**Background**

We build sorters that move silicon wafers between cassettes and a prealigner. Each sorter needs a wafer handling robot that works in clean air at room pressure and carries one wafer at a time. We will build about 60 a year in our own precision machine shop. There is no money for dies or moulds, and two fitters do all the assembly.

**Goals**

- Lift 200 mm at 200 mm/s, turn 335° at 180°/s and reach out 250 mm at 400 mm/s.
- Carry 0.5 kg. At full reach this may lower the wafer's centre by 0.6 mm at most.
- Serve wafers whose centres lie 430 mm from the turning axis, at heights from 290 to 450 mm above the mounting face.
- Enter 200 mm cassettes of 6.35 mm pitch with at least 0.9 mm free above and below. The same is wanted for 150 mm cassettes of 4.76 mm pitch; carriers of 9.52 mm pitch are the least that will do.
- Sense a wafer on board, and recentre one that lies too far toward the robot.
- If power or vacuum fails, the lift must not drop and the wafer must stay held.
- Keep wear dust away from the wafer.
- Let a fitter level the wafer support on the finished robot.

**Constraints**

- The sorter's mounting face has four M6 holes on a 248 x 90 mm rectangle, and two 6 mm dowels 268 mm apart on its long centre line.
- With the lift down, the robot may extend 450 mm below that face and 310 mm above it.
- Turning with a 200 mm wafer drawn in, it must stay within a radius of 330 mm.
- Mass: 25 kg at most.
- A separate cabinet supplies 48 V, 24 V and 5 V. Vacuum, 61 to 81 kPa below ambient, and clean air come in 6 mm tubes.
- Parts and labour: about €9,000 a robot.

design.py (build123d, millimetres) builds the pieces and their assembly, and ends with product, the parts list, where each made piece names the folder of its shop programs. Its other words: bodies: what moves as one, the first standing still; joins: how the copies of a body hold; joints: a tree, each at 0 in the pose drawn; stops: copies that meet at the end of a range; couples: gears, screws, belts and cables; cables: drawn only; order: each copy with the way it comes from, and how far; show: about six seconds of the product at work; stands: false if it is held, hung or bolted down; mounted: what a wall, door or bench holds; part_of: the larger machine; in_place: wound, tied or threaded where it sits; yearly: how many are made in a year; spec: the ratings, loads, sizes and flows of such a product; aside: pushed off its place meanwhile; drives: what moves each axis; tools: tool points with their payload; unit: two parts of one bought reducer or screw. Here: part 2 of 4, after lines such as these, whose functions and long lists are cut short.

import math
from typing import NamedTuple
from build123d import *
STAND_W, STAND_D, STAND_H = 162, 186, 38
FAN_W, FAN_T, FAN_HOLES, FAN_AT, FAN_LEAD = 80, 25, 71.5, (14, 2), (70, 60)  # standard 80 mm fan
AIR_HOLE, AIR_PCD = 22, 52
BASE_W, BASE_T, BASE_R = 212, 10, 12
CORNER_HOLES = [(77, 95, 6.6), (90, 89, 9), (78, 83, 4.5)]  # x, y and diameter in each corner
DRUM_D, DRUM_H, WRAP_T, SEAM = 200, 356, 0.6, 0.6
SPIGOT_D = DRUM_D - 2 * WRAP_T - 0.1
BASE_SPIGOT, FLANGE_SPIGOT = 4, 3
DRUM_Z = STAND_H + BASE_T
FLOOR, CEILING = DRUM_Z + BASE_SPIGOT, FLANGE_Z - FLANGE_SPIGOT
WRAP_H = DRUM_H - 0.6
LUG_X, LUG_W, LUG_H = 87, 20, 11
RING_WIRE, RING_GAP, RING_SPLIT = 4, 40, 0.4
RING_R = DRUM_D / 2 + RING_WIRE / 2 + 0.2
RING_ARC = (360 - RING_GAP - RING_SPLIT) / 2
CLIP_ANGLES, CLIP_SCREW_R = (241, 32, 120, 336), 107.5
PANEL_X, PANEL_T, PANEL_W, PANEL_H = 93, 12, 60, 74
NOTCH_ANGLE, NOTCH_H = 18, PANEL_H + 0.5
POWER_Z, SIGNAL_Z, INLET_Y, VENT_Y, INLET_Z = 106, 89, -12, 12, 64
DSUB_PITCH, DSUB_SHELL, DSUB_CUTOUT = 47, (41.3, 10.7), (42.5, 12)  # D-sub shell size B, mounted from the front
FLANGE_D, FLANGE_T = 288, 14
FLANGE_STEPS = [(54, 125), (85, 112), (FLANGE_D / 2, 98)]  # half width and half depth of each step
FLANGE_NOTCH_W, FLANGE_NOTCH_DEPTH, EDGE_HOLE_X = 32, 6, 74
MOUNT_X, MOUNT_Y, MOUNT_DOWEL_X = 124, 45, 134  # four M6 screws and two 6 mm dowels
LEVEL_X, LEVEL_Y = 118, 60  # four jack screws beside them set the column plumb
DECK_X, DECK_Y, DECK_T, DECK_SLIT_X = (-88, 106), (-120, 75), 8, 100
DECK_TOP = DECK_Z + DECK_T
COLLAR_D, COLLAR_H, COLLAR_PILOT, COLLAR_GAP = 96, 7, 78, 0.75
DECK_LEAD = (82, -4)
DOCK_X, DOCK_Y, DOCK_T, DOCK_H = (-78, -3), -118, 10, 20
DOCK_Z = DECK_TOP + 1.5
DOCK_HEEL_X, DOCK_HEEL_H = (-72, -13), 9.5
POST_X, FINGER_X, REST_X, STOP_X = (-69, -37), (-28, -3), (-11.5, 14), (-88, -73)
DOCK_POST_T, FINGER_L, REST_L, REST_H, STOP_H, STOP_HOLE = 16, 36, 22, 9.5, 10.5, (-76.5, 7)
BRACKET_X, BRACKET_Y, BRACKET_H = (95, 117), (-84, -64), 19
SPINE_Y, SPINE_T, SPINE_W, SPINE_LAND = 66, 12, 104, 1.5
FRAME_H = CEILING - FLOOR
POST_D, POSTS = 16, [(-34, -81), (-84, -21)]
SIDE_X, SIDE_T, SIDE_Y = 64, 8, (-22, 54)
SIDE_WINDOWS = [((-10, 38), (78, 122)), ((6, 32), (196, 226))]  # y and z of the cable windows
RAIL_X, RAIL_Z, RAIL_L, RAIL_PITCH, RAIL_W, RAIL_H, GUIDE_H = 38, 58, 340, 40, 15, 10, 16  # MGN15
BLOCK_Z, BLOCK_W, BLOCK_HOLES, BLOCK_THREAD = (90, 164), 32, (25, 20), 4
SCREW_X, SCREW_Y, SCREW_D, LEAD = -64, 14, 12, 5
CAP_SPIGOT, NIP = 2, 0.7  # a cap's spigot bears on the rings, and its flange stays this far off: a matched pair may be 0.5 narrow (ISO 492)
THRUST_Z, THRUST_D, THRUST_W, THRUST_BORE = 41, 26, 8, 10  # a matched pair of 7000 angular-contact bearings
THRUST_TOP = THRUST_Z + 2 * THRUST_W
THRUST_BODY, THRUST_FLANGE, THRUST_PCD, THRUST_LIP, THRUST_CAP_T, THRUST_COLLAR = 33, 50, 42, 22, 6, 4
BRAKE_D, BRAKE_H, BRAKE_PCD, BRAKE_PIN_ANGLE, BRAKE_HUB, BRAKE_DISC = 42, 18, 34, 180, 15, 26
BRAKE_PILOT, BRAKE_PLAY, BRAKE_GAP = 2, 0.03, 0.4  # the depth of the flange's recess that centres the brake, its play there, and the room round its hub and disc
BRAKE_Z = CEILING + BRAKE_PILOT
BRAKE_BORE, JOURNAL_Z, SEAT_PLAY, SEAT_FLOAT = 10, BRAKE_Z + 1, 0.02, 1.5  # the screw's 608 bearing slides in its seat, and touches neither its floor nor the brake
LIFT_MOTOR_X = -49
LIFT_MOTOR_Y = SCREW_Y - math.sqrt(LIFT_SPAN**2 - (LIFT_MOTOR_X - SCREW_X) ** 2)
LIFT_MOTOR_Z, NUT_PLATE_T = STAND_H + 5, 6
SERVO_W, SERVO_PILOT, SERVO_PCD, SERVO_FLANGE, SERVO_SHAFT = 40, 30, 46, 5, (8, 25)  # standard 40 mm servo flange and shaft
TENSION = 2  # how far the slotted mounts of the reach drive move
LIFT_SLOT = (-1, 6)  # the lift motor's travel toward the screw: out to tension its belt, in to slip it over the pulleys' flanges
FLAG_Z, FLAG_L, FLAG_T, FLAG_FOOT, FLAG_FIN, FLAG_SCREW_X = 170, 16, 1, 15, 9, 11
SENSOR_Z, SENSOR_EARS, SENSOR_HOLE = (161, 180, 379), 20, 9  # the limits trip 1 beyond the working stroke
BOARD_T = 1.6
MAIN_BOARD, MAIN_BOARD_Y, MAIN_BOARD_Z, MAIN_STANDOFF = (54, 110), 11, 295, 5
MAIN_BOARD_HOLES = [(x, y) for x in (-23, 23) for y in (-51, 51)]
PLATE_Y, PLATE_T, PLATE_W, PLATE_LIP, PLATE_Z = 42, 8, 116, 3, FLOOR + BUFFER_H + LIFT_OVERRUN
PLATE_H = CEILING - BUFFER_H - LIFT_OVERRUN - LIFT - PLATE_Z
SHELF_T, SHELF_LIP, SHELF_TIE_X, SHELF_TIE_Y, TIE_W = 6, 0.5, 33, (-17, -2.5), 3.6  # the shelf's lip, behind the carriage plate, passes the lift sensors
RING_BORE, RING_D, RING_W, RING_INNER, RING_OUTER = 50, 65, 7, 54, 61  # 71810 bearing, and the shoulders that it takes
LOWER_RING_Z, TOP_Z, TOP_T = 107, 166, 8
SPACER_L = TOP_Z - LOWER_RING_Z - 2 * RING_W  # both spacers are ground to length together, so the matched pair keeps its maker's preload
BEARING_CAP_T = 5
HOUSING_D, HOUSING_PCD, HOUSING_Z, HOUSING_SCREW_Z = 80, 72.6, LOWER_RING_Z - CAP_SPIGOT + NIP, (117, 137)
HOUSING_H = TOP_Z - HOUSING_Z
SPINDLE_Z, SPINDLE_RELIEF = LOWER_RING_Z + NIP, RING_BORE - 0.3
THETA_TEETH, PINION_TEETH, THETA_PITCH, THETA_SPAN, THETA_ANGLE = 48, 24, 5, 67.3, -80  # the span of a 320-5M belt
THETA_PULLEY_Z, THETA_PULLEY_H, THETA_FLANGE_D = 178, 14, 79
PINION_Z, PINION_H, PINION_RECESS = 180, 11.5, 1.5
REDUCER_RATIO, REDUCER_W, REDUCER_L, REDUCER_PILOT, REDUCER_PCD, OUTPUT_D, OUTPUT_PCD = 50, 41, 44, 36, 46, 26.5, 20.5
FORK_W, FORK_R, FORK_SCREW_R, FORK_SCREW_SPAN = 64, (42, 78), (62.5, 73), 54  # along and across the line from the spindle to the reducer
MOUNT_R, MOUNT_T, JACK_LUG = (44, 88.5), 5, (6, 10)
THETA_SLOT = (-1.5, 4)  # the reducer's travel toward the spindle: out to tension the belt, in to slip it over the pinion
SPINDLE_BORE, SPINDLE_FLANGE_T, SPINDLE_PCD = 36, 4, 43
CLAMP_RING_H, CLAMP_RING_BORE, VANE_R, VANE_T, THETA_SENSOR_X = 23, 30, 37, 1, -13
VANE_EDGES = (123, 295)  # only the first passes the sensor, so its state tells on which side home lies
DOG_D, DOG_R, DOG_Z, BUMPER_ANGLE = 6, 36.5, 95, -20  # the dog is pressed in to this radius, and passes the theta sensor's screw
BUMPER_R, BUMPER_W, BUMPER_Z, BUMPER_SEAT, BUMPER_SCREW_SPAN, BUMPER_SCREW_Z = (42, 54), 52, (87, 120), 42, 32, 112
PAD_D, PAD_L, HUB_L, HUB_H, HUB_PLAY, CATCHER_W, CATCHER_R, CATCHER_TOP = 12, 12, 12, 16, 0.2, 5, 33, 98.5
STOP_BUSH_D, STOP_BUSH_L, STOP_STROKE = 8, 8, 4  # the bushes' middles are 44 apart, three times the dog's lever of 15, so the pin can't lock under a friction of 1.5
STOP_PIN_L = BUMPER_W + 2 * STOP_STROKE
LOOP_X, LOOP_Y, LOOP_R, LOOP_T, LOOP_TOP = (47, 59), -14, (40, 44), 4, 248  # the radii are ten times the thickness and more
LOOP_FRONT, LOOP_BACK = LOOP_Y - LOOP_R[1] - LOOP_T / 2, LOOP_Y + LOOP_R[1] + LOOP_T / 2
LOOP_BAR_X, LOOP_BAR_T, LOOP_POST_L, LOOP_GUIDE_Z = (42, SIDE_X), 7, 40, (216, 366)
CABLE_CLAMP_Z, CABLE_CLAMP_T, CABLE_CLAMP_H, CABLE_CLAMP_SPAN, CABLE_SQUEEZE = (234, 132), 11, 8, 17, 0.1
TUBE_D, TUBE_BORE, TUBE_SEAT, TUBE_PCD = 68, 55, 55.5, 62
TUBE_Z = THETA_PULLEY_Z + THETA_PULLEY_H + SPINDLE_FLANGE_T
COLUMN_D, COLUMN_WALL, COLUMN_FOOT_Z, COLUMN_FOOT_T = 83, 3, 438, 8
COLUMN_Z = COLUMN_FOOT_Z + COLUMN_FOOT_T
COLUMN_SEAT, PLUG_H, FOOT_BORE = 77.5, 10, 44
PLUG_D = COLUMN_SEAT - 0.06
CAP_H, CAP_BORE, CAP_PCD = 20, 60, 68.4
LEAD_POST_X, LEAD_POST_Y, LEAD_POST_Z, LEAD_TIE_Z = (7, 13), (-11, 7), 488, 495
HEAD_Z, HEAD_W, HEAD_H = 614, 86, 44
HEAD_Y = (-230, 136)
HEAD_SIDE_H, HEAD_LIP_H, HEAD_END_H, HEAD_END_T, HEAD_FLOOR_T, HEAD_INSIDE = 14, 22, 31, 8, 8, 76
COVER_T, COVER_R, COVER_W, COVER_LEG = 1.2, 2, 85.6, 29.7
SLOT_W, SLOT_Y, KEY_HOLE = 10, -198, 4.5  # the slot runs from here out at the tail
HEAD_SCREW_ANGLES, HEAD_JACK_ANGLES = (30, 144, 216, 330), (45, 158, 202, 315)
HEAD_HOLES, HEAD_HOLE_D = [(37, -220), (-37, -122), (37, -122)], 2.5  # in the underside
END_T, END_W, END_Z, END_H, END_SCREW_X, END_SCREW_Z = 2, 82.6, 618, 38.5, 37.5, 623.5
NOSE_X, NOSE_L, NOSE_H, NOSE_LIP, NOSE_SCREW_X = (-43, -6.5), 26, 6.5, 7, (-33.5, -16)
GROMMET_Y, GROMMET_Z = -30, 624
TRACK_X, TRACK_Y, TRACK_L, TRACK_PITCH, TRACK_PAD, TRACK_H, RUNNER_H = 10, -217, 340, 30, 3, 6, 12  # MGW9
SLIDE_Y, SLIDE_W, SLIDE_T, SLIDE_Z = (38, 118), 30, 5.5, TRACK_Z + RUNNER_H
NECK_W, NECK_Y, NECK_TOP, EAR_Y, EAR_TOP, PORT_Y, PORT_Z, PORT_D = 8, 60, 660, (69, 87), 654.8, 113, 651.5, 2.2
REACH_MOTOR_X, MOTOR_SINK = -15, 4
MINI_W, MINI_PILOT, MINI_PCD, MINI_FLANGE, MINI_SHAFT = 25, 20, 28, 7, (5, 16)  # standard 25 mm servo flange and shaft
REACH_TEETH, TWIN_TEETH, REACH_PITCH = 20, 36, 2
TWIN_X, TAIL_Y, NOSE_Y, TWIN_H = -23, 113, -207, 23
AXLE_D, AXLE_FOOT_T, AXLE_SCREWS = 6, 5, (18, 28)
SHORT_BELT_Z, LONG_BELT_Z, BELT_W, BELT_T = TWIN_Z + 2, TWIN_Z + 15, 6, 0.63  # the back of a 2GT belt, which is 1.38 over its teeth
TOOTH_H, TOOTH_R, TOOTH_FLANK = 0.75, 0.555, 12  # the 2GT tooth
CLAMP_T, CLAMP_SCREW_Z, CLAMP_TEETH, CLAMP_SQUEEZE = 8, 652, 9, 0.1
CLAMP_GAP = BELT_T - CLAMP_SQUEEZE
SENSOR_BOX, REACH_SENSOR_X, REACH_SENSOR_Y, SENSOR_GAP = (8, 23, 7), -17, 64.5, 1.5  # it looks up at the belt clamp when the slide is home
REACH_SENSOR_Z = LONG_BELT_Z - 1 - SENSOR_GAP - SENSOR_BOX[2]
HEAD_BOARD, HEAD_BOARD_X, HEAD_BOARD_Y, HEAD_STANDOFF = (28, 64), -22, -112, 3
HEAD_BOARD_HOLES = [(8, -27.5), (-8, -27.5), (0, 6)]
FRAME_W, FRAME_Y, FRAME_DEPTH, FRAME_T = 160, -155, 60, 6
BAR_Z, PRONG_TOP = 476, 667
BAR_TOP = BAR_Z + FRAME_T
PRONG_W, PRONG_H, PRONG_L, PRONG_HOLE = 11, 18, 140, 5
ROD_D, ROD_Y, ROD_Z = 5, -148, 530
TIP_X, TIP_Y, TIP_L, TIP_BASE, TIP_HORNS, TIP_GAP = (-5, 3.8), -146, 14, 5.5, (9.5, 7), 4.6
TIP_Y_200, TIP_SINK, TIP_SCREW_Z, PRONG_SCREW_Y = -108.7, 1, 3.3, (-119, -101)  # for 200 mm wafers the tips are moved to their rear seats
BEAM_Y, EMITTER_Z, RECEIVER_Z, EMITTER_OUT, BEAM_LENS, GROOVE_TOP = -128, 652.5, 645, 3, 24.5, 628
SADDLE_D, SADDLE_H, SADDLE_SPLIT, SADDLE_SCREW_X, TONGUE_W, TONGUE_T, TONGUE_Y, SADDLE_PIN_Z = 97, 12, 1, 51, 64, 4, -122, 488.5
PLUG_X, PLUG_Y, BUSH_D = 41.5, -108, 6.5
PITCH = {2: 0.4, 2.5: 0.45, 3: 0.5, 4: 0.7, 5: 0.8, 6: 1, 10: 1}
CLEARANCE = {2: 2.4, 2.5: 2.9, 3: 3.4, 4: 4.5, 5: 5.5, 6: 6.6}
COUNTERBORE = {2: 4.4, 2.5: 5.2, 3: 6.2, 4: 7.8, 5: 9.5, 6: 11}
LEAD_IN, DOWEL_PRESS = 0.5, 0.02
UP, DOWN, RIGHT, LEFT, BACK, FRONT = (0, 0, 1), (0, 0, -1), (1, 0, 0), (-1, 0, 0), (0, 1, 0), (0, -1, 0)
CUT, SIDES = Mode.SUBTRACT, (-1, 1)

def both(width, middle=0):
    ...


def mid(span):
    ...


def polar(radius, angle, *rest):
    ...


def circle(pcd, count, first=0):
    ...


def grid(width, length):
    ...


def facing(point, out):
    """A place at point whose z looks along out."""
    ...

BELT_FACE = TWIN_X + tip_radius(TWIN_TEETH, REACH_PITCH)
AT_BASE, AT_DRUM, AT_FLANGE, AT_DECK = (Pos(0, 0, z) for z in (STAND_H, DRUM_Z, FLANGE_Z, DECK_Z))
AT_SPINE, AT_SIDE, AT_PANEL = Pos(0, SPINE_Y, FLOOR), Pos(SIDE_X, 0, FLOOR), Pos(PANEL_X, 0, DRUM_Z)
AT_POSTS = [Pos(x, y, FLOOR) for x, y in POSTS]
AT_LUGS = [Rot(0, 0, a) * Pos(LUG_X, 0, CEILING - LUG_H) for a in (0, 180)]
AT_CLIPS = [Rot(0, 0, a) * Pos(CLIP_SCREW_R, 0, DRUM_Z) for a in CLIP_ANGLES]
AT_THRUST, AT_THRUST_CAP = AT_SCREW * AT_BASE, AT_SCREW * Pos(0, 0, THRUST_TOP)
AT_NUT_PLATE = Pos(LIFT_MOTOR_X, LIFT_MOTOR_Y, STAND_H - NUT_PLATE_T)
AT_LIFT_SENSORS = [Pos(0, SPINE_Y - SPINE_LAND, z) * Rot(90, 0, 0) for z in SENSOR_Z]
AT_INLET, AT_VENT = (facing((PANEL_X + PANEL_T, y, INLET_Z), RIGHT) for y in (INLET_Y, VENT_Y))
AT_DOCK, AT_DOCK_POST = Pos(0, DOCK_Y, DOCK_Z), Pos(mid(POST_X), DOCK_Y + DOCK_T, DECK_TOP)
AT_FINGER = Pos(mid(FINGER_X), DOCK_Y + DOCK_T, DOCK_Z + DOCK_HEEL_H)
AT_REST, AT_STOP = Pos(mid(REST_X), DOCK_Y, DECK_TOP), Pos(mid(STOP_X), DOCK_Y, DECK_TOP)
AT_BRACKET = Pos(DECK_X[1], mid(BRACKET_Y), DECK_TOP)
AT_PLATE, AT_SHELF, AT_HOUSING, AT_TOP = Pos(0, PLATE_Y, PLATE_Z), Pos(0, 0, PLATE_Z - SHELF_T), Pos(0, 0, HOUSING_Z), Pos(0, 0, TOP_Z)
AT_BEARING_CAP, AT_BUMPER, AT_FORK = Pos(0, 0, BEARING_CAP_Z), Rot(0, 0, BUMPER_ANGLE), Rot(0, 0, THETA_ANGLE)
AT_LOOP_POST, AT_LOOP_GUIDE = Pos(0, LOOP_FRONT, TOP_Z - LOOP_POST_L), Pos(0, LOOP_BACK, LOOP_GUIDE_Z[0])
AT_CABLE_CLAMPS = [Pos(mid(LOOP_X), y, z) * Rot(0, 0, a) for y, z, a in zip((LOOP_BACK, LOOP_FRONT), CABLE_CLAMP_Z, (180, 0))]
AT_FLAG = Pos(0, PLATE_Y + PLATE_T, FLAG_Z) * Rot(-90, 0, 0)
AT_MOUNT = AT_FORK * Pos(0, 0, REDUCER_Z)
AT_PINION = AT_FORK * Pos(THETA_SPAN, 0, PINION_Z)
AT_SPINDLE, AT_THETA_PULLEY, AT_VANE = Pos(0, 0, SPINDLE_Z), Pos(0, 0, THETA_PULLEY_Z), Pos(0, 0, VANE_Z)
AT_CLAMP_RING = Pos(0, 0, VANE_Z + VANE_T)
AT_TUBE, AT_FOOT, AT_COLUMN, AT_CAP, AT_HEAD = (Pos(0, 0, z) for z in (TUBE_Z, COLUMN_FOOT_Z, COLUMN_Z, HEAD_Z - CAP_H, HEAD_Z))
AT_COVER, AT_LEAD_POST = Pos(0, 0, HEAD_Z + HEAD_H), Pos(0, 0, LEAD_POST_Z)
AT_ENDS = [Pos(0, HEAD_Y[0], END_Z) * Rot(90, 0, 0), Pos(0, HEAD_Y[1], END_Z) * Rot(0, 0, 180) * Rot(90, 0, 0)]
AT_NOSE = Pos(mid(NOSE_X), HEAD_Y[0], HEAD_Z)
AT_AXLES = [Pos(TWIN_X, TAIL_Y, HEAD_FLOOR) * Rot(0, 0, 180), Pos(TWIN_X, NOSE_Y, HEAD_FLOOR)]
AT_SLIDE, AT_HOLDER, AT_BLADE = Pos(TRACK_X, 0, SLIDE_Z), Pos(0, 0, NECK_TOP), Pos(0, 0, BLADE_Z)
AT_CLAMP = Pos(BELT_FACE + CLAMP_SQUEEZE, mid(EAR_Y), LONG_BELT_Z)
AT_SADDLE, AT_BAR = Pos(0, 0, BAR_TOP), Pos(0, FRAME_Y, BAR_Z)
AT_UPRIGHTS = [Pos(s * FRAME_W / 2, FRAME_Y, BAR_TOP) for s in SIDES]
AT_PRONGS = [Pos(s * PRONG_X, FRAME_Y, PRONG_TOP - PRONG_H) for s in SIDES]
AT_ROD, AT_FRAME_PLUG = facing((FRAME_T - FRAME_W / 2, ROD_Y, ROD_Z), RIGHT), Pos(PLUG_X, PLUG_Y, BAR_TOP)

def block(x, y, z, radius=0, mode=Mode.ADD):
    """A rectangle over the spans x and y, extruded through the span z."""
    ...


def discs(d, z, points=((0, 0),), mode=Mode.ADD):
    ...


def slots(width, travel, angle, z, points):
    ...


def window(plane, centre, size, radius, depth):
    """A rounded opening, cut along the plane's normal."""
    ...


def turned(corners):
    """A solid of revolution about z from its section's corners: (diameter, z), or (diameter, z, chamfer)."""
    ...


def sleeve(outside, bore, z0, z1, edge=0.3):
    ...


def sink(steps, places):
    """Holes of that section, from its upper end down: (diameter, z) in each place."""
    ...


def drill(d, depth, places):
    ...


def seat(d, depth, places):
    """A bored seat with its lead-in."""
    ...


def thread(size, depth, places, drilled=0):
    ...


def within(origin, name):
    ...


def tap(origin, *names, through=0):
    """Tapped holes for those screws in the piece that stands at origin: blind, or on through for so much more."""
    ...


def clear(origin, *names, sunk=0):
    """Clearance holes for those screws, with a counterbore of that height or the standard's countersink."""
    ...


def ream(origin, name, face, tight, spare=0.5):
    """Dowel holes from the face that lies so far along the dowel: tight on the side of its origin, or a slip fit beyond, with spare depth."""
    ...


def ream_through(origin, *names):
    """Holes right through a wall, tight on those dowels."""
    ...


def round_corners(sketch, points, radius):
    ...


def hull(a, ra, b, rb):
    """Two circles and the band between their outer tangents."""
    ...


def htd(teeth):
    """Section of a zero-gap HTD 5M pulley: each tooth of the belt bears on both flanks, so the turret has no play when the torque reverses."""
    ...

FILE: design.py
def make_base_plate():
    top, motor, travel = BASE_T + BASE_SPIGOT, (LIFT_MOTOR_X, LIFT_MOTOR_Y + mid(LIFT_SLOT)), LIFT_SLOT[1] - LIFT_SLOT[0]
    with BuildPart() as plate:
        block(both(BASE_W), both(BASE_W), (0, BASE_T), BASE_R)
        discs(SPIGOT_D, (BASE_T, top))
        block((PANEL_X - 0.1, BASE_W), both(BASE_W), (BASE_T, top), mode=CUT)
        for x, y, d in CORNER_HOLES:
            discs(d, (0, top), grid(2 * x, 2 * y), CUT)
        # The lift motor's pocket and slots, the seat of the thrust housing, the fan's inlets and its lead's way
        block(both(SERVO_W + 2, motor[0]), both(SERVO_W + 2 + travel, motor[1]), (LIFT_MOTOR_Z - STAND_H, top), 6, CUT)
        slots(SERVO_PILOT + 0.2, travel, 90, (0, top), [motor])
        slots(CLEARANCE[4], travel, 90, (0, top), [(motor[0] + x, motor[1] + y) for x, y in circle(SERVO_PCD, 4, 45)])
        seat(THRUST_BODY, top, [Pos(SCREW_X, SCREW_Y, top)])
        discs(AIR_HOLE, (0, top), [(FAN_AT[0] + x, FAN_AT[1] + y) for x, y in circle(AIR_PCD, 6)], CUT)
        discs(9, (0, top), [FAN_LEAD], CUT)
        clear(AT_BASE, "Spine foot screw", "Post foot screw", "Side foot screw", "Panel screw", "Clip screw", sunk=8)
        tap(AT_BASE, "Stand screw", "Thrust screw", "Lower buffer")
        tap(AT_BASE, "Fan screw", through=top)
        ream(AT_BASE, "Spine foot dowel", 6, tight=False)
    return plate.part


def make_nut_plate():
    """Slides under the base plate with the lift motor, to tension its belt."""
    with BuildPart() as plate:
        block(both(SERVO_W + 2), both(SERVO_W + 2), (0, NUT_PLATE_T), 5)
        discs(12, (0, NUT_PLATE_T), mode=CUT)
        tap(AT_NUT_PLATE, "Lift motor screw", through=1)
    return plate.part


def make_foot_ring():
    """One half of the ring round the wrap's foot: each comes off sideways when its two clips are loosened."""
    with BuildPart() as ring:
        with BuildSketch(Plane.XZ):
            with Locations((RING_R, 0)):
                Circle(RING_WIRE / 2)
        revolve(axis=Axis.Z, revolution_arc=RING_ARC)
    return ring.part


def make_ring_clip():
    """A lever clamp: it stands on its heel, and the screw draws its finger down on the ring."""
    throat = RING_R + RING_WIRE / 2 + 0.1 - CLIP_SCREW_R
    with BuildPart() as clip:
        block((throat - RING_WIRE + 0.2, 4), both(6), (0, RING_WIRE + 2.5))
        block((throat - RING_WIRE, throat), both(6), (0, RING_WIRE), mode=CUT)
        block((throat, 2.2), both(6), (0, 0.4), mode=CUT)
        tap(AT_CLIPS[0], "Clip screw", through=3)
    return clip.part


def make_spine():
    """Carries the lift rails against the shoulders of its land."""
    land = 2 * RAIL_X - RAIL_W
    with BuildPart() as spine:
        block(both(SPINE_W), (0, SPINE_T), (0, FRAME_H))
        block(both(land), (-SPINE_LAND, 0), (0, FRAME_H))
        window(Plane.XZ.offset(-SPINE_T), (0, mid(HOUSING_SCREW_Z) - FLOOR), (land - 3, 40), 5.5, SPINE_T + SPINE_LAND)
        sink([(SENSOR_HOLE, 0), (SENSOR_HOLE, -SPINE_T - SPINE_LAND)], [AT_SPINE.inverse() * place for place in AT_LIFT_SENSORS])  # their leads leave behind the spine
        tap(AT_SPINE, "Rail screw", through=SPINE_T)
        tap(AT_SPINE, "Lift sensor screw", "Spine foot screw", "Flange screw")
        ream(AT_SPINE, "Spine foot dowel", 6, tight=True)
        ream(AT_SPINE, "Spine top dowel", 6, tight=True)
    return spine.part


def make_side_plate():
    """A strut of the frame that carries the board, the vacuum parts and the fixed end of the cable loop."""
    with BuildPart() as plate:
        block((0, SIDE_T), SIDE_Y, (0, FRAME_H))
        for y, z in SIDE_WINDOWS:
            window(Plane.YZ, (mid(y), mid(z) - FLOOR), (y[1] - y[0], z[1] - z[0]), 5.5, SIDE_T)
        tap(AT_SIDE, "Side foot screw", "Side top screw")
        tap(AT_SIDE, "Vacuum screw", "Main standoff", "Earth screw", through=SIDE_T)
        clear(AT_SIDE, "Loop guide screw")
    return plate.part


def make_post():
    with BuildPart() as post:
        add(turned([(0, 0), (POST_D, 0, LEAD_IN), (POST_D, FRAME_H, LEAD_IN), (0, FRAME_H)]))
        tap(AT_POSTS[0], "Post foot screw", "Flange screw")
    return post.part


def make_thrust_housing():
    """Holds the ball screw's fixed bearings in the base plate."""
    lip, shoulder, top = THRUST_Z - STAND_H, FLOOR - STAND_H, THRUST_TOP + CAP_SPIGOT - NIP - STAND_H
    with BuildPart() as housing:
        add(turned([(THRUST_LIP, 0), (THRUST_BODY - 0.04, 0, LEAD_IN), (THRUST_BODY - 0.04, shoulder), (THRUST_FLANGE, shoulder, 0.3), (THRUST_FLANGE, top, 0.3),
                    (THRUST_D, top, LEAD_IN), (THRUST_D, lip), (THRUST_LIP, lip)]))
        clear(AT_THRUST, "Thrust screw")
    return housing.part


def make_thrust_cap():
    """Its spigot presses the bearings' outer rings onto the housing's lip; its screws take 1 N m, and so clamp with five times the lift's peak force."""
    spigot, top = THRUST_D - 0.1, CAP_SPIGOT + THRUST_CAP_T
    with BuildPart() as cap:
        add(turned([(THRUST_LIP, 0, 0.2), (spigot, 0, 0.3), (spigot, CAP_SPIGOT), (THRUST_FLANGE, CAP_SPIGOT, 0.3), (THRUST_FLANGE, top, 0.3), (THRUST_LIP, top, 0.3)]))
        clear(AT_THRUST_CAP, "Thrust screw")
    return cap.part


def make_thrust_collar():
    with BuildPart() as collar:
        add(sleeve(14.5, THRUST_BORE + 0.1, 0, THRUST_COLLAR))
    return collar.part


def make_drum_wrap():
    with BuildPart() as wrap:
        with BuildSketch():
            Circle(DRUM_D / 2)
            Circle(DRUM_D / 2 - WRAP_T, mode=CUT)
        extrude(amount=WRAP_H)
        block(both(SEAM), (-DRUM_D, 0), (0, WRAP_H), mode=CUT)
        with BuildSketch():
            Polygon((0, 0), polar(DRUM_D, -NOTCH_ANGLE), polar(DRUM_D, NOTCH_ANGLE), align=None)
        extrude(amount=NOTCH_H, mode=CUT)
        clear(AT_DRUM, "Wrap screw", "Catch screw")
    return wrap.part


def make_wrap_lug():
    with BuildPart() as lug:
        with BuildSketch():
            Rectangle(DRUM_D, LUG_W, align=(Align.MIN, Align.CENTER))
            with Locations((-LUG_X, 0)):
                Circle(DRUM_D / 2 - WRAP_T, mode=Mode.INTERSECT)
        extrude(amount=LUG_H)
        tap(AT_LUGS[0], "Lug screw", through=LUG_H)
        tap(AT_LUGS[0], "Wrap screw")
    return lug.part


def make_connector_plate():
    with BuildPart() as plate:
        with BuildSketch(Plane.YZ) as face:
            Rectangle(PANEL_W, PANEL_H, align=(Align.CENTER, Align.MIN))
            round_corners(face, [(x, PANEL_H) for x in both(PANEL_W)], 2)
        extrude(amount=PANEL_T)
        for z in (POWER_Z, SIGNAL_Z):
            window(Plane.YZ, (0, z - DRUM_Z), DSUB_CUTOUT, 3.2, PANEL_T)
        sink([(10, 0), (10, -PANEL_T)], [AT_PANEL.inverse() * place for place in (AT_INLET, AT_VENT)])  # M10 x 1 for the fittings
        tap(AT_PANEL, "Jack post", "Panel screw")
    return plate.part


def make_flange():
    under = -FLANGE_SPIGOT
    with BuildPart() as flange:
        with BuildSketch() as plan:
            for x, y in FLANGE_STEPS:
                Rectangle(2 * x + 2 * (x == FLANGE_D / 2), 2 * y)
            Circle(FLANGE_D / 2, mode=Mode.INTERSECT)
            (x0, y0), (x1, y1), (_, y2) = FLANGE_STEPS
            with GridLocations(1, 2 * y0, 1, 2):
                RectangleRounded(FLANGE_NOTCH_W, 2 * FLANGE_NOTCH_DEPTH, 5.5, mode=CUT)
            round_corners(plan, grid(2 * x0, 2 * y1) + grid(2 * x1, 2 * y2), 5.5)
            round_corners(plan, grid(2 * x0, 2 * y0) + grid(2 * x1, 2 * y1), 2)
        extrude(amount=FLANGE_T)
        discs(SPIGOT_D, (under, 0))
        seat(COLLAR_PILOT, FLANGE_T - under, [Pos(0, 0, FLANGE_T)])
        thread(4, 8, [facing((s * EDGE_HOLE_X, -y1, FLANGE_T / 2), FRONT) for s in SIDES])
        # Room for the spindle's flange, mounting holes, the lead's way, and the brake's recess, which is bored in line with the seat of the screw's 608 bearing
        discs(THETA_FLANGE_D + 5, (under, under + 4), mode=CUT)
        discs(CLEARANCE[6], (0, FLANGE_T), grid(2 * MOUNT_X, 2 * MOUNT_Y), CUT)
        discs(6.02, (0, FLANGE_T), [(s * MOUNT_DOWEL_X, 0) for s in SIDES], CUT)
        discs(9, (under, FLANGE_T), [DECK_LEAD], CUT)
        seat(BRAKE_D, BRAKE_PILOT, [facing((SCREW_X, SCREW_Y, under), DOWN)])
        seat(SCREW_BEARING[1] + SEAT_PLAY, JOURNAL_Z - BRAKE_Z + SCREW_BEARING[2] + SEAT_FLOAT, [facing((SCREW_X, SCREW_Y, under + BRAKE_PILOT), DOWN)])
        ream(AT_FLANGE, "Brake dowel", 6, tight=True)
        clear(AT_FLANGE, "Flange screw", "Side top screw", "Lug screw", "Brake screw", sunk=8)
        tap(AT_FLANGE, "Upper buffer", "Collar screw", "Deck screw", "Flange sensor screw")
        discs(6, (0, FLANGE_T), grid(2 * LEVEL_X, 2 * LEVEL_Y), CUT)  # M6 for the jack screws
        ream(AT_FLANGE, "Spine top dowel", 6, tight=False)
    return flange.part


def make_collar():
    """The gap seal round the lift tube."""
    bore, pilot = TUBE_D + 2 * COLLAR_GAP, COLLAR_PILOT - 0.15
    with BuildPart() as collar:
        add(turned([(bore, -8, LEAD_IN), (pilot, -8, LEAD_IN), (pilot, 0), (COLLAR_D, 0), (COLLAR_D, COLLAR_H, LEAD_IN), (bore, COLLAR_H, LEAD_IN)]))
        clear(AT_DECK, "Collar screw", sunk=5)
    return collar.part


def make_deck_plate():
    with BuildPart() as deck:
        block(DECK_X, DECK_Y, (0, DECK_T), 2)
        discs(COLLAR_D + 4, (0, DECK_T), mode=CUT)
        discs(BUSH_D, (0, DECK_T), [DECK_LEAD], CUT)
        slots(3.2, 24, 90, (0, DECK_T), [(DECK_SLIT_X, DECK_Y[0])])
        clear(AT_DECK, "Deck screw", "Dock foot screw", "Deck socket screw", sunk=6)
        tap(AT_DECK, "Dock stop screw", through=DECK_T)
        tap(AT_DECK, "Bracket screw")
    return deck.part


def make_dock_bar():
    """The bar on the deck's front edge."""
    with BuildPart() as bar:
        with BuildSketch(Plane.XZ) as face:
            (x0, x1), (h0, h1) = DOCK_X, DOCK_HEEL_X
            Polygon((h0, 0), (h1, 0), (h1, DOCK_HEEL_H), (x1, DOCK_HEEL_H), (x1, DOCK_H), (x0, DOCK_H), (x0, DOCK_HEEL_H), (h0, DOCK_HEEL_H), align=None)
            round_corners(face, [(h, DOCK_HEEL_H) for h in DOCK_HEEL_X], 1.6)
        extrude(amount=-DOCK_T)
        sink([(16, 5), (16, -1.6), (CLEARANCE[6], -1.6), (CLEARANCE[6], -DOCK_T)], within(AT_DOCK, "Dock pivot screw"))
        clear(AT_DOCK, "Dock finger screw", sunk=5)
    return bar.part


def make_dock_post():
    with BuildPart() as post:
        block(both(POST_X[1] - POST_X[0]), (0, DOCK_POST_T), (0, DOCK_Z + DOCK_H - DECK_TOP), 1)
        tap(AT_DOCK_POST, "Dock pivot screw", through=DOCK_POST_T)
        tap(AT_DOCK_POST, "Dock foot screw", "Dock sensor screw")
    return post.part


def make_dock_finger():
    with BuildPart() as finger:
        block(both(FINGER_X[1] - FINGER_X[0]), (0, FINGER_L), (0, DOCK_H - DOCK_HEEL_H), 1)
        tap(AT_FINGER, "Dock finger screw")
    return finger.part


def make_dock_rest():
    with BuildPart() as rest:
        block(both(REST_X[1] - REST_X[0]), (0, REST_L), (0, REST_H), 1)
        tap(AT_REST, "Dock foot screw", through=REST_H)
    return rest.part


def make_dock_stop():
    with BuildPart() as stop:
        block(both(STOP_X[1] - STOP_X[0]), (0, REST_L), (0, STOP_H), 1)
        clear(AT_STOP, "Dock stop screw")
        thread(3, 6, [facing((STOP_HOLE[0] - mid(STOP_X), 0, STOP_HOLE[1]), FRONT)])
    return stop.part


def make_switch_bracket():
    x, y = [v - DECK_X[1] for v in BRACKET_X], both(BRACKET_Y[1] - BRACKET_Y[0])
    with BuildPart() as bracket:
        block(x, y, (0, BRACKET_H))
        block((0, x[1]), y, (0.3 - DECK_T, 0))
        clear(AT_BRACKET, "Bracket screw", "Dock switch screw")
    return bracket.part


def make_main_board():
    with BuildPart() as board:
        block(both(MAIN_BOARD[0]), both(MAIN_BOARD[1]), (0, BOARD_T))
        discs(3.2, (0, BOARD_T), MAIN_BOARD_HOLES, CUT)
    return board.part


# ---- Lift carriage
def make_carriage_plate():
    """Its lip is pushed against the left rail's blocks, which sets the theta axis parallel to the lift."""
    with BuildPart() as plate:
        block(both(PLATE_W), (0, PLATE_T), (0, PLATE_H))
        block((-PLATE_W / 2, -RAIL_X - BLOCK_W / 2), (PLATE_T, PLATE_T + PLATE_LIP), (0, PLATE_H))
        clear(AT_PLATE, "Block screw", sunk=5)
        clear(AT_PLATE, "Housing screw")
        ream_through(AT_PLATE, "Housing dowel")
        tap(AT_PLATE, "Flag screw", "Theta sensor screw", through=PLATE_T)
        tap(AT_PLATE, "Shelf screw")
    return plate.part


def make_shelf():
    """Carries the head's cables to the spindle."""
    with BuildPart() as shelf:
        with BuildSketch() as plan:
            rear = PLATE_Y + PLATE_T + SHELF_LIP
            Polygon((-39, rear), (-39, 32), (-14, 32), (-14, -22), (60, -22), (60, 6), (39, 6), (39, rear), align=None)
            fillet(plan.vertices(), 5)
            with Locations((SHELF_TIE_X, SHELF_TIE_Y[0] - 0.5), (SHELF_TIE_X, SHELF_TIE_Y[1] + 0.5)):
                Circle(2.25, mode=CUT)
        extrude(amount=SHELF_T)
        clear(AT_SHELF, "Shelf screw", sunk=5)
    return shelf.part


def make_lift_flag():
    with BuildPart() as flag:
        with BuildSketch(Plane.XZ) as section:
            x = FLAG_T / 2
            Polygon((-x, 0), (FLAG_FOOT, 0), (FLAG_FOOT, FLAG_T), (x, FLAG_T), (x, FLAG_FIN), (-x, FLAG_FIN), align=None)
            round_corners(section, [(x, FLAG_T)], FLAG_T)
            round_corners(section, [(-x, 0)], 2 * FLAG_T)
        extrude(amount=FLAG_L / 2, both=True)
        clear(AT_FLAG, "Flag screw")
    return flag.part


def make_bearing_housing():
    with BuildPart() as housing:
        with BuildSketch():
            Circle(HOUSING_D / 2)
            Rectangle(HOUSING_D, PLATE_Y, align=(Align.CENTER, Align.MIN))
            Rectangle(BUMPER_R[0], BUMPER_SEAT, BUMPER_ANGLE, align=(Align.MIN, Align.CENTER))
            offset(amount=10.5)
            offset(amount=-10.5)
        extrude(amount=HOUSING_H)
        seat(RING_D, HOUSING_H, [facing((0, 0, 0), DOWN)])
        tap(AT_HOUSING, "Top plate screw", "Bearing cap screw", "Housing screw", "Stop screw", "Carriage earth screw")
        ream(AT_HOUSING, "Housing dowel", PLATE_T, tight=False)
    return housing.part


def make_bearing_cap():
    """Its spigot presses the bearings' outer rings and their spacer up against the top plate; its screws take 0.35 N m."""
    spigot, top = RING_D - 0.1, BEARING_CAP_T + CAP_SPIGOT
    with BuildPart() as cap:
        add(turned([(RING_OUTER, 0, LEAD_IN), (HOUSING_D, 0, 0.3), (HOUSING_D, BEARING_CAP_T, 0.3), (spigot, BEARING_CAP_T), (spigot, top, 0.3), (RING_OUTER, top, 0.3)]))
        clear(AT_BEARING_CAP, "Bearing cap screw", sunk=3)
    return cap.part

def make_top_plate():
    """The shoulder of the theta bearings. It carries the ball nut, the loop post on an arm, and the theta reducer in a fork."""
    with BuildPart() as plate:
        with BuildSketch():
            add(hull((0, 0), 44, (SCREW_X, SCREW_Y), 22))
            Rectangle(HOUSING_D, PLATE_Y, align=(Align.CENTER, Align.MIN))
            Rectangle(FORK_R[1], FORK_W, THETA_ANGLE, align=(Align.MIN, Align.CENTER))
            with Locations((0, LOOP_FRONT)):
                Rectangle(LOOP_BAR_X[1], LOOP_BAR_T, align=(Align.MIN, Align.MAX))
            offset(amount=3.2)
            offset(amount=-3.2)
            with Locations(polar(FORK_R[0], THETA_ANGLE)):
                RectangleRounded(DRUM_D, REDUCER_W + 0.5, 3.2, THETA_ANGLE, align=(Align.MIN, Align.CENTER), mode=CUT)
            with Locations((0, PLATE_Y - 0.3)):
                Rectangle(DRUM_D, DRUM_D, align=(Align.CENTER, Align.MIN), mode=CUT)
            Circle(RING_OUTER / 2, mode=CUT)
            with Locations((SCREW_X, SCREW_Y)):
                Circle(SCREW_D / 2 + 2, mode=CUT)
        extrude(amount=TOP_T)
        clear(AT_TOP, "Top plate screw", sunk=5)
        clear(AT_TOP, "Loop post screw")
        tap(AT_TOP, "Ball nut screw", "Reducer plate screw", through=TOP_T)
    return plate.part


def make_reducer_plate():
    """Slides on the top plate's fork with the reducer under it. Two jack screws in its lugs tension the belt, and four screws beside the belt lock it."""
    travel = FORK_SCREW_R[1] - FORK_SCREW_R[0] + THETA_SLOT[1] - THETA_SLOT[0]
    with BuildPart() as plate:
        block(MOUNT_R, both(FORK_W), (0, MOUNT_T))
        for y in both(FORK_SCREW_SPAN):
            block((MOUNT_R[1] - JACK_LUG[0], MOUNT_R[1]), both(JACK_LUG[1], y), (-TOP_T, 0))
        discs(REDUCER_PILOT, (0, MOUNT_T), [(THETA_SPAN, 0)], CUT)
        slots(CLEARANCE[4], travel, 0, (0, MOUNT_T), [(mid(FORK_SCREW_R) + mid(THETA_SLOT), y) for y in both(FORK_SCREW_SPAN)])
        clear(AT_MOUNT, "Reducer screw")
        tap(AT_MOUNT, "Belt jack screw", through=1)
    return plate.part


def make_theta_pinion():
    """Centred on the reducer's output flange and bolted to it. It has no flanges: the big pulley's guide the belt."""
    with BuildPart() as pinion:
        extrude(htd(PINION_TEETH), amount=PINION_H)
        seat(OUTPUT_D, PINION_RECESS, [facing((0, 0, 0), DOWN)])
        clear(AT_PINION, "Pinion screw", sunk=5)
    return pinion.part


def make_stop_bracket():
    """A bridge on the bearing housing; its legs hold the pin's bushes, reamed in line, and take the springs' force."""
    top = DOG_Z + HUB_H / 2 + HUB_PLAY
    with BuildPart() as bracket:
        block(BUMPER_R, both(BUMPER_W), BUMPER_Z)
        window(Plane.YZ.offset(BUMPER_R[0]), (0, top - HUB_H), (HUB_L + 2 * PAD_L, 2 * HUB_H), 1.6, BUMPER_R[1] - BUMPER_R[0])
        clear(AT_BUMPER, "Stop screw", sunk=5)
        seat(STOP_BUSH_D - DOWEL_PRESS, BUMPER_W / 2, [facing((mid(BUMPER_R), s * BUMPER_W / 2, DOG_Z), (0, s, 0)) for s in SIDES])
    return bracket.part


def make_stop_tongue():
    """Fixed on the pin by a set screw, and slides with it; the bridge over its hub keeps it from turning."""
    with BuildPart() as tongue:
        with BuildSketch(Plane.XY.offset(DOG_Z - HUB_H / 2)) as plan:
            with Locations((mid(BUMPER_R), 0)):
                Rectangle(BUMPER_R[1] - BUMPER_R[0] - 2 * HUB_PLAY, HUB_L)
                Rectangle(mid(BUMPER_R) - CATCHER_R, CATCHER_W, align=(Align.MAX, Align.CENTER))
            round_corners(plan, [(BUMPER_R[0] + HUB_PLAY, y) for y in both(CATCHER_W)], 3.2)
        extrude(amount=HUB_H)
        block((0, BUMPER_R[0] + HUB_PLAY), both(HUB_L), (CATCHER_TOP, BUMPER_Z[1]), mode=CUT)
        sink([(DOG_D + 0.02, 0), (DOG_D + 0.02, -STOP_PIN_L)], within(AT_BUMPER, "Stop pin"))
        tap(AT_BUMPER, "Tongue set screw", through=DOG_D / 2)
    return tongue.part


def make_loop_post():
    """Hangs from the top plate; the moving end of the cable loop is clamped to it."""
    with BuildPart() as post:
        block(LOOP_BAR_X, (-LOOP_BAR_T, 0), (0, LOOP_POST_L))
        tap(AT_LOOP_POST, "Loop post screw")
        tap(AT_LOOP_POST, "Cable clamp screw", through=LOOP_BAR_T)
    return post.part


def make_loop_guide():
    """Stands on the side plate; the cable loop's fixed leg is clamped to its foot, and unrolls against it."""
    with BuildPart() as guide:
        block(LOOP_BAR_X, (0, LOOP_BAR_T), (0, LOOP_GUIDE_Z[1] - LOOP_GUIDE_Z[0]))
        tap(AT_LOOP_GUIDE, "Loop guide screw")
        tap(AT_LOOP_GUIDE, "Cable clamp screw", through=LOOP_BAR_T)
    return guide.part


def make_cable_clamp():
    with BuildPart() as clamp:
        block(both(LOOP_BAR_X[1] - LOOP_BAR_X[0]), (0, CABLE_CLAMP_T), both(CABLE_CLAMP_H))
        block(both(LOOP_X[1] - LOOP_X[0]), (0, 2 * LOOP_T - CABLE_SQUEEZE), both(CABLE_CLAMP_H), mode=CUT)
        clear(AT_CABLE_CLAMPS[0], "Cable clamp screw")
    return clamp.part


def make_outer_spacer():
    with BuildPart() as spacer:
        add(sleeve(RING_D - 0.1, RING_OUTER, 0, SPACER_L))
    return spacer.part


def make_inner_spacer():
    with BuildPart() as spacer:
        add(sleeve(RING_INNER, RING_BORE + 0.1, 0, SPACER_L))
    return spacer.part


# ---- What turns
def make_spindle():
    """Hollow, for the head's cables, and relieved between its two bearing seats."""
    shoulder, top, journal, pilot = TOP_Z - SPINDLE_Z, TUBE_Z - SPINDLE_Z, RING_BORE + 0.01, TUBE_SEAT - 0.06
    low, high = RING_W + 2, shoulder - RING_W - 2
    with BuildPart() as spindle:
        add(turned([(SPINDLE_BORE, 0, LEAD_IN), (journal, 0, LEAD_IN), (journal, low), (SPINDLE_RELIEF, low + 3), (SPINDLE_RELIEF, high - 3), (journal, high), (journal, shoulder),
                    (RING_INNER - 0.04, shoulder, 0.3), (RING_INNER - 0.04, top - SPINDLE_FLANGE_T), (THETA_FLANGE_D, top - SPINDLE_FLANGE_T, 0.3), (THETA_FLANGE_D, top, 0.3),
                    (pilot, top), (pilot, top + 5, LEAD_IN), (SPINDLE_BORE, top + 5, 1)]))
        clear(AT_SPINDLE, "Spindle screw")
        tap(AT_SPINDLE, "Clamp ring screw")
        ream(AT_SPINDLE, "Clamp ring dowel", 5 + NIP, tight=False, spare=NIP + 0.5)
    return spindle.part


def make_theta_pulley():
    with BuildPart() as pulley:
        discs(THETA_FLANGE_D, (0, 2))
        extrude(htd(THETA_TEETH), amount=THETA_PULLEY_H)
        seat(RING_INNER, THETA_PULLEY_H, [Pos(0, 0, THETA_PULLEY_H)])
        clear(AT_THETA_PULLEY, "Spindle screw", sunk=5)
    return pulley.part


def make_clamp_ring():
    """Draws the bearings' inner rings and their spacer against the spindle's shoulder; it carries the stop dog, whose blow two dowels take."""
    pilot, body = SPINDLE_BORE - 0.06, RING_INNER + 4
    with BuildPart() as ring:
        add(turned([(CLAMP_RING_BORE, 0, 1), (body, 0, LEAD_IN), (body, CLAMP_RING_H - 5, LEAD_IN), (RING_INNER, CLAMP_RING_H - 5), (RING_INNER, CLAMP_RING_H, 0.3),
                    (pilot, CLAMP_RING_H), (pilot, CLAMP_RING_H + 3, LEAD_IN), (CLAMP_RING_BORE, CLAMP_RING_H + 3, LEAD_IN)]))
        clear(AT_CLAMP_RING, "Clamp ring screw")
        ream_through(AT_CLAMP_RING, "Stop dog")
        ream(AT_CLAMP_RING, "Clamp ring dowel", 5, tight=True)
    return ring.part


def make_theta_vane():
    with BuildPart() as vane:
        with BuildSketch():
            Circle(VANE_R)
            Polygon((0, 0), *(polar(2 * VANE_R, a) for a in (VANE_EDGES[0], mid(VANE_EDGES), VANE_EDGES[1])), align=None, mode=Mode.INTERSECT)
            Circle(RING_INNER / 2)
            Circle(CLAMP_RING_BORE / 2 + 1, mode=CUT)
        extrude(amount=VANE_T)
        clear(AT_VANE, "Clamp ring screw")
    return vane.part


def make_lift_tube():
    top = COLUMN_FOOT_Z - TUBE_Z
    with BuildPart() as tube:
        add(turned([(TUBE_SEAT, 0, 0.3), (TUBE_D, 0, 0.3), (TUBE_D, top, 0.3), (TUBE_SEAT, top, 0.3), (TUBE_SEAT, top - 6), (TUBE_BORE, top - 7), (TUBE_BORE, 7), (TUBE_SEAT, 6)]))
        tap(AT_TUBE, "Spindle screw", "Column foot screw")
    return tube.part


def make_column_foot():
    pilot, top = TUBE_SEAT - 0.06, COLUMN_FOOT_T + PLUG_H
    with BuildPart() as foot:
        add(turned([(FOOT_BORE, -4, 1), (pilot, -4, LEAD_IN), (pilot, 0), (COLUMN_D, 0, 1), (COLUMN_D, COLUMN_FOOT_T), (PLUG_D, COLUMN_FOOT_T), (PLUG_D, top, LEAD_IN), (FOOT_BORE, top, 1)]))
        clear(AT_FOOT, "Column foot screw", sunk=PLUG_H)
        tap(AT_FOOT, "Column screw", "Column key screw")
    return foot.part


def make_column():
    top, bore = HEAD_Z - COLUMN_Z, COLUMN_D - 2 * COLUMN_WALL
    with BuildPart() as column:
        add(turned([(COLUMN_SEAT, 0, 0.3), (COLUMN_D, 0, 0.3), (COLUMN_D, top, 0.3), (COLUMN_SEAT, top, 0.3), (COLUMN_SEAT, top - CAP_H - 1), (bore, top - CAP_H - 2),
                    (bore, PLUG_H + 2), (COLUMN_SEAT, PLUG_H + 1)]))
        clear(AT_COLUMN, "Column screw", "Column key screw", "Column cap screw")
        sink([(3.02, 0), (3.02, -COLUMN_WALL - 1)], [facing((0, -COLUMN_D / 2, SADDLE_PIN_Z - COLUMN_Z), FRONT)])  # for the saddle's dowel
    return column.part


def make_column_cap():
    with BuildPart() as cap:
        add(sleeve(PLUG_D, CAP_BORE, 0, CAP_H, LEAD_IN))
        tap(AT_CAP, "Head screw")
        tap(AT_CAP, "Column cap screw", through=5)
        ream(AT_CAP, "Head dowel", 4.5, tight=True)
    return cap.part


def make_head_body():
    inside = (HEAD_Y[0] + HEAD_END_T, HEAD_Y[1] - HEAD_END_T)
    with BuildPart() as body:
        block(both(HEAD_W), HEAD_Y, (0, HEAD_SIDE_H))
        block(both(COVER_W - 2 * COVER_T - 0.3), HEAD_Y, (HEAD_SIDE_H, HEAD_LIP_H))
        # The inside: end walls, the rail's pad with a way under the rail, the sensor's pedestal, the motor's seat, and the ways of the cables and of the air that the fan draws down
        for y in ((HEAD_Y[0], inside[0]), (inside[1], HEAD_Y[1])):
            block(both(HEAD_INSIDE - 12), y, (HEAD_LIP_H, HEAD_END_H))
        block(both(HEAD_INSIDE), inside, (HEAD_FLOOR_T + TRACK_PAD, HEAD_END_H), 5.5, CUT)
        for x in ((-HEAD_INSIDE / 2, TRACK_X - 10), (TRACK_X + 10, HEAD_INSIDE / 2)):
            block(x, inside, (HEAD_FLOOR_T, HEAD_END_H), 5.5, CUT)
        block(both(24, TRACK_X), both(20, GROMMET_Y - 2), (HEAD_FLOOR_T, HEAD_END_H), mode=CUT)
        block(both(SENSOR_BOX[0], REACH_SENSOR_X), both(SENSOR_BOX[1], REACH_SENSOR_Y), (HEAD_FLOOR_T, REACH_SENSOR_Z - HEAD_Z), 0.8)
        block(both(MINI_W + 2, REACH_MOTOR_X), both(MINI_W + 2 + TENSION), (0, MOTOR_SINK), 3.2, CUT)
        slots(MINI_PILOT + 0.1, TENSION, 90, (0, HEAD_FLOOR_T), [(REACH_MOTOR_X, 0)])
        slots(CLEARANCE[3], TENSION, 90, (0, HEAD_FLOOR_T), [(REACH_MOTOR_X + x, y) for x, y in circle(MINI_PCD, 4, 45)])
        slots(9, 9, 90, (0, HEAD_FLOOR_T), [(-12, -26)])
        slots(9, 15, 90, (0, HEAD_FLOOR_T), [(25.5, 0)])
        slots(9, 9, 0, (0, HEAD_FLOOR_T), [(-10, 22)])
        sink([(4.2, 0), (4.2, -6)], [facing((HEAD_W / 2, GROMMET_Y, GROMMET_Z - HEAD_Z + 0.2), RIGHT)])
        drill(HEAD_HOLE_D, 4, [facing((x, y, 0), DOWN) for x, y in HEAD_HOLES])
        clear(AT_HEAD, "Head screw")
        clear(AT_HEAD, "Lead post screw", sunk=4)
        tap(AT_HEAD, "Head jack screw", "Head earth screw", through=1)
        tap(AT_HEAD, "Track screw", "Axle foot screw", "Reach sensor screw", "Head board screw", "Tube clip screw", "End cap screw", "Nose screw")
        tap(AT_HEAD, "Reach buffer", through=HEAD_END_T)
        tap(AT_HEAD, "Cover screw", through=1)
        ream(AT_HEAD, "Head dowel", 4.5, tight=False)
    return body.part


def make_lead_post():
    """Hangs from the head into the column. The leads are tied to its foot, so that neither their twist nor their weight reaches a plug."""
    with BuildPart() as post:
        block(LEAD_POST_X, LEAD_POST_Y, (0, HEAD_Z - LEAD_POST_Z))
        tap(AT_LEAD_POST, "Lead post screw")
    return post.part


def make_head_cover():
    """Its slot is open at the tail, so it slides off forward under the blade, which stays on. A key reaches each levelling and head screw through it."""
    with BuildPart() as cover:
        with BuildSketch(Plane.XZ.offset(END_T - HEAD_Y[0])):
            RectangleRounded(COVER_W, 2 * HEAD_H, COVER_R + COVER_T, align=(Align.CENTER, Align.MAX))
            with Locations((0, -COVER_T)):
                RectangleRounded(COVER_W - 2 * COVER_T, 2 * HEAD_H, COVER_R, align=(Align.CENTER, Align.MAX), mode=CUT)
            Rectangle(HEAD_W, 2 * COVER_LEG, mode=Mode.INTERSECT)
        extrude(amount=HEAD_Y[0] - HEAD_Y[1] - 2 * END_T)
        block(both(SLOT_W, TRACK_X), (SLOT_Y + SLOT_W / 2, HEAD_Y[1] + END_T), (-COVER_T, 0), mode=CUT)
        discs(SLOT_W, (-COVER_T, 0), [(TRACK_X, SLOT_Y + SLOT_W / 2)], CUT)
        discs(KEY_HOLE, (-COVER_T, 0), [polar(CAP_PCD / 2, a) for a in HEAD_SCREW_ANGLES + HEAD_JACK_ANGLES], CUT)
        clear(AT_COVER, "Cover screw")
    return cover.part


def make_end_cap():
    with BuildPart() as cap:
        block(both(END_W), (0, END_H), (0, END_T), COVER_R)
        clear(AT_ENDS[0], "End cap screw")
    return cap.part


def make_nose_block():
    """The pad under the head's nose."""
    x = both(NOSE_X[1] - NOSE_X[0])
    with BuildPart() as nose:
        block(x, (0, NOSE_L), (-1.5, 0))
        block(x, (NOSE_LIP, NOSE_L), (-NOSE_H, 0))
        clear(AT_NOSE, "Nose screw")
    return nose.part


def make_axle_foot():
    """Slotted, to tension a reach belt."""
    with BuildPart() as foot:
        block(both(14), (-8, AXLE_SCREWS[1] + 6), (0, AXLE_FOOT_T), 2)
        sink([(AXLE_D + 0.6, 0), (AXLE_D - 0.03, -0.315), (AXLE_D - 0.03, -AXLE_FOOT_T)], [Pos(0, 0, AXLE_FOOT_T)])
        slots(CLEARANCE[3], TENSION, 90, (0, AXLE_FOOT_T), [(0, y) for y in AXLE_SCREWS])
    return foot.part


def make_axle():
    collar, top = AXLE_FOOT_T + 1, AXLE_FOOT_T + 1 + TWIN_H - 0.4
    with BuildPart() as axle:
        add(turned([(0, 0.3), (AXLE_D + 0.01, 0.3, LEAD_IN), (AXLE_D + 0.01, AXLE_FOOT_T), (7.8, AXLE_FOOT_T), (7.8, collar), (AXLE_D, collar), (AXLE_D, top, 0.3), (0, top)]))
        tap(AT_AXLES[0], "Axle screw")
    return axle.part


def make_twin_spacer():
    with BuildPart() as spacer:
        add(sleeve(8, AXLE_D + 0.1, 0, TWIN_H - 2 * TWIN_BEARING[2], 0.2))
    return spacer.part


def make_head_board():
    with BuildPart() as board:
        block(both(HEAD_BOARD[0]), both(HEAD_BOARD[1]), (0, BOARD_T))
        discs(2.7, (0, BOARD_T), HEAD_BOARD_HOLES, CUT)
    return board.part


def half_clamp(side):
    """The outline of the clamp round the column, with its ears, on one side of the split."""
    with BuildSketch(mode=Mode.PRIVATE) as outline:
        Circle(SADDLE_D / 2)
        Rectangle(2 * SADDLE_SCREW_X + 11, 24)
        if side < 0:
            Rectangle(TONGUE_W, -TONGUE_Y, align=(Align.CENTER, Align.MAX))
        fillet([v for v in outline.vertices() if abs(math.hypot(v.X, v.Y) - SADDLE_D / 2) < 0.01 and abs(v.Y) > 1], 1.6)
        with Locations((0, side * (SADDLE_SPLIT / 2 + DRUM_D))):
            Rectangle(DRUM_D, 2 * DRUM_D, mode=Mode.INTERSECT)
        Circle(COLUMN_D / 2, mode=CUT)
    return outline.sketch


def make_saddle():
    with BuildPart() as saddle:
        extrude(half_clamp(-1), amount=SADDLE_H)
        block(both(DRUM_D), (TONGUE_Y, -SADDLE_D / 2 - 4), (TONGUE_T, SADDLE_H), mode=CUT)
        clear(AT_SADDLE, "Saddle screw")
        tap(AT_SADDLE, "Strap screw")
        sink([(3 - DOWEL_PRESS, 2), (3 - DOWEL_PRESS, -12)], within(AT_SADDLE, "Saddle dowel"))
    return saddle.part


def make_strap():
    with BuildPart() as strap:
        extrude(half_clamp(1), amount=SADDLE_H)
        clear(AT_SADDLE, "Strap screw")
    return strap.part


def make_frame_bar():
    with BuildPart() as bar:
        block(both(FRAME_W), (0, FRAME_DEPTH), (0, FRAME_T))
        discs(BUSH_D, (0, FRAME_T), [(PLUG_X, PLUG_Y - FRAME_Y)], CUT)
        clear(AT_BAR, "Upright screw", "Frame plug screw")
        tap(AT_BAR, "Saddle screw", through=1)
        tap(AT_BAR, "Lead clip screw")
    return bar.part


def upright(side, sensor_screws):
    place = AT_UPRIGHTS[side > 0]
    with BuildPart() as plate:
        block(sorted((0, -side * FRAME_T)), (0, FRAME_DEPTH), (0, PRONG_TOP - BAR_TOP))
        with BuildSketch(Plane.YZ):  # the wire groove
            with Locations((BEAM_Y - FRAME_Y, 0)):
                SlotCenterToCenter(2 * (GROOVE_TOP - BAR_TOP), 3.4, rotation=90)
        extrude(amount=-side * 2.4, mode=CUT)
        clear(place, "Prong screw", sunk=4)
        clear(place, "Rod screw")
        tap(place, "Upright screw")
        tap(place, sensor_screws, through=FRAME_T)
    return plate.part


def make_right_upright():
    return upright(1, "Beam screw")


def make_left_upright():
    return upright(-1, "Emitter screw")


def make_prong():
    with BuildPart() as prong:
        block(both(PRONG_W), (0, PRONG_L), (0, PRONG_H))
        tap(AT_PRONGS[1], "Prong screw", through=PRONG_W)
        for y in (TIP_Y, TIP_Y_200):  # a seat for each wafer size, which keeps the tip from turning
            block(both(PRONG_W), both(TIP_L + 0.05, y - FRAME_Y), (PRONG_H - TIP_SINK, PRONG_H), mode=CUT)
            tap(Pos(0, TIP_Y - y, 0) * AT_PRONGS[1], "Tip screw")
        sink([(4, 0), (4, -7), (2 - PITCH[2], -7), (2 - PITCH[2], -PRONG_H)], [facing((0, TIP_Y - FRAME_Y, 0), DOWN)])  # the front seat's hole goes right through
        drill(4, 7, [facing((0, PRONG_L - PRONG_HOLE, 0), DOWN)])
    return prong.part


def make_cross_rod():
    with BuildPart() as rod:
        add(turned([(0, 0), (ROD_D, 0, 0.2), (ROD_D, FRAME_W - 2 * FRAME_T, 0.2), (0, FRAME_W - 2 * FRAME_T)]))
        tap(AT_ROD, "Rod screw")
    return rod.part


def make_tip():
    """The wafer's rim meets the two tips as the blade draws back, and is centred."""
    with BuildPart() as tip:
        block(TIP_X, both(TIP_L), (-TIP_SINK, TIP_BASE))
        block((TIP_X[0], -TIP_GAP / 2), both(TIP_L), (0, TIP_HORNS[0]))
        block((TIP_GAP / 2, TIP_X[1]), both(TIP_L), (0, TIP_HORNS[1]))
        sink([(COUNTERBORE[2], TIP_BASE - TIP_SCREW_Z), (COUNTERBORE[2], 0), (CLEARANCE[2], 0), (CLEARANCE[2], -TIP_BASE)], [Pos(0, 0, TIP_SCREW_Z)])  # its screw is sunk between the horns
    return tip.part


# ---- What reaches out
def make_slide():
    """Rides on the two runners; its neck passes through the cover and carries the vacuum."""
    ear, neck = BELT_FACE + BELT_T - TRACK_X, NECK_W / 2
    with BuildPart() as slide:
        block(both(SLIDE_W), SLIDE_Y, (0, SLIDE_T))
        block(both(NECK_W), (NECK_Y, SLIDE_Y[1]), (0, NECK_TOP - SLIDE_Z))
        with BuildSketch(Plane.XY.offset(SLIDE_T)) as ribs:
            Polygon((-neck, NECK_Y), (neck, NECK_Y), (neck, PORT_Y - 4), (SLIDE_W / 2, PORT_Y - 4), (SLIDE_W / 2, SLIDE_Y[1]), (-neck, SLIDE_Y[1]),
                    (-neck, EAR_Y[1]), (ear, EAR_Y[1]), (ear, EAR_Y[0]), (-neck, EAR_Y[0]), align=None)
            round_corners(ribs, [(neck, PORT_Y - 4), *((-neck, y) for y in EAR_Y)], 3.2)
        extrude(amount=EAR_TOP - SLIDE_Z - SLIDE_T)
        drill(PORT_D, NECK_TOP - PORT_Z, [Pos(0, PORT_Y, NECK_TOP - SLIDE_Z)])
        thread(3, 5, [facing((SLIDE_W / 2, PORT_Y, PORT_Z - SLIDE_Z), RIGHT)], drilled=SLIDE_W / 2 + 1.5)
        clear(AT_SLIDE, "Runner screw")
        tap(AT_SLIDE, "Holder screw", "Belt clamp screw")
        tap(AT_SLIDE, "Slide earth screw", through=1)
        ream(AT_SLIDE, "Holder dowel", 4.5, tight=True)
    return slide.part


def tooth_groove():
    """The room of one 2GT tooth, along z, with the cutter's round end beyond the belt's upper edge."""
    middle = TOOTH_R - TOOTH_H
    with BuildPart(mode=Mode.PRIVATE) as groove:
        with BuildSketch(Plane.XY.offset(BELT_W)) as section:
            add(hull((middle, 0), TOOTH_R, (middle + TOOTH_H, 0), TOOTH_R + TOOTH_H * math.sin(math.radians(TOOTH_FLANK))))
            Rectangle(2 * TOOTH_H + 1, REACH_PITCH, align=(Align.MAX, Align.CENTER), mode=Mode.INTERSECT)
        extrude(section.sketch, amount=-2 * BELT_W)
        revolve(split(section.sketch, Plane.XZ, mode=Mode.PRIVATE), Axis((0, 0, BELT_W), RIGHT), -180)
    return groove.part


def make_belt_clamp():
    """It has a groove of the belt's own form for each of nine teeth, and ends between teeth. When its heel lands on the slide, the belt's back is squeezed."""
    y, top = both(CLAMP_TEETH * REACH_PITCH), EAR_TOP - LONG_BELT_Z
    with BuildPart() as clamp:
        block((-CLAMP_T, 0), y, (-1, top))
        block((0, CLAMP_GAP), y, (BELT_W + 0.8, top))
        with GridLocations(1, REACH_PITCH, 1, CLAMP_TEETH):
            add(tooth_groove(), mode=CUT)
        clear(AT_CLAMP, "Belt clamp screw")
    return clamp.part
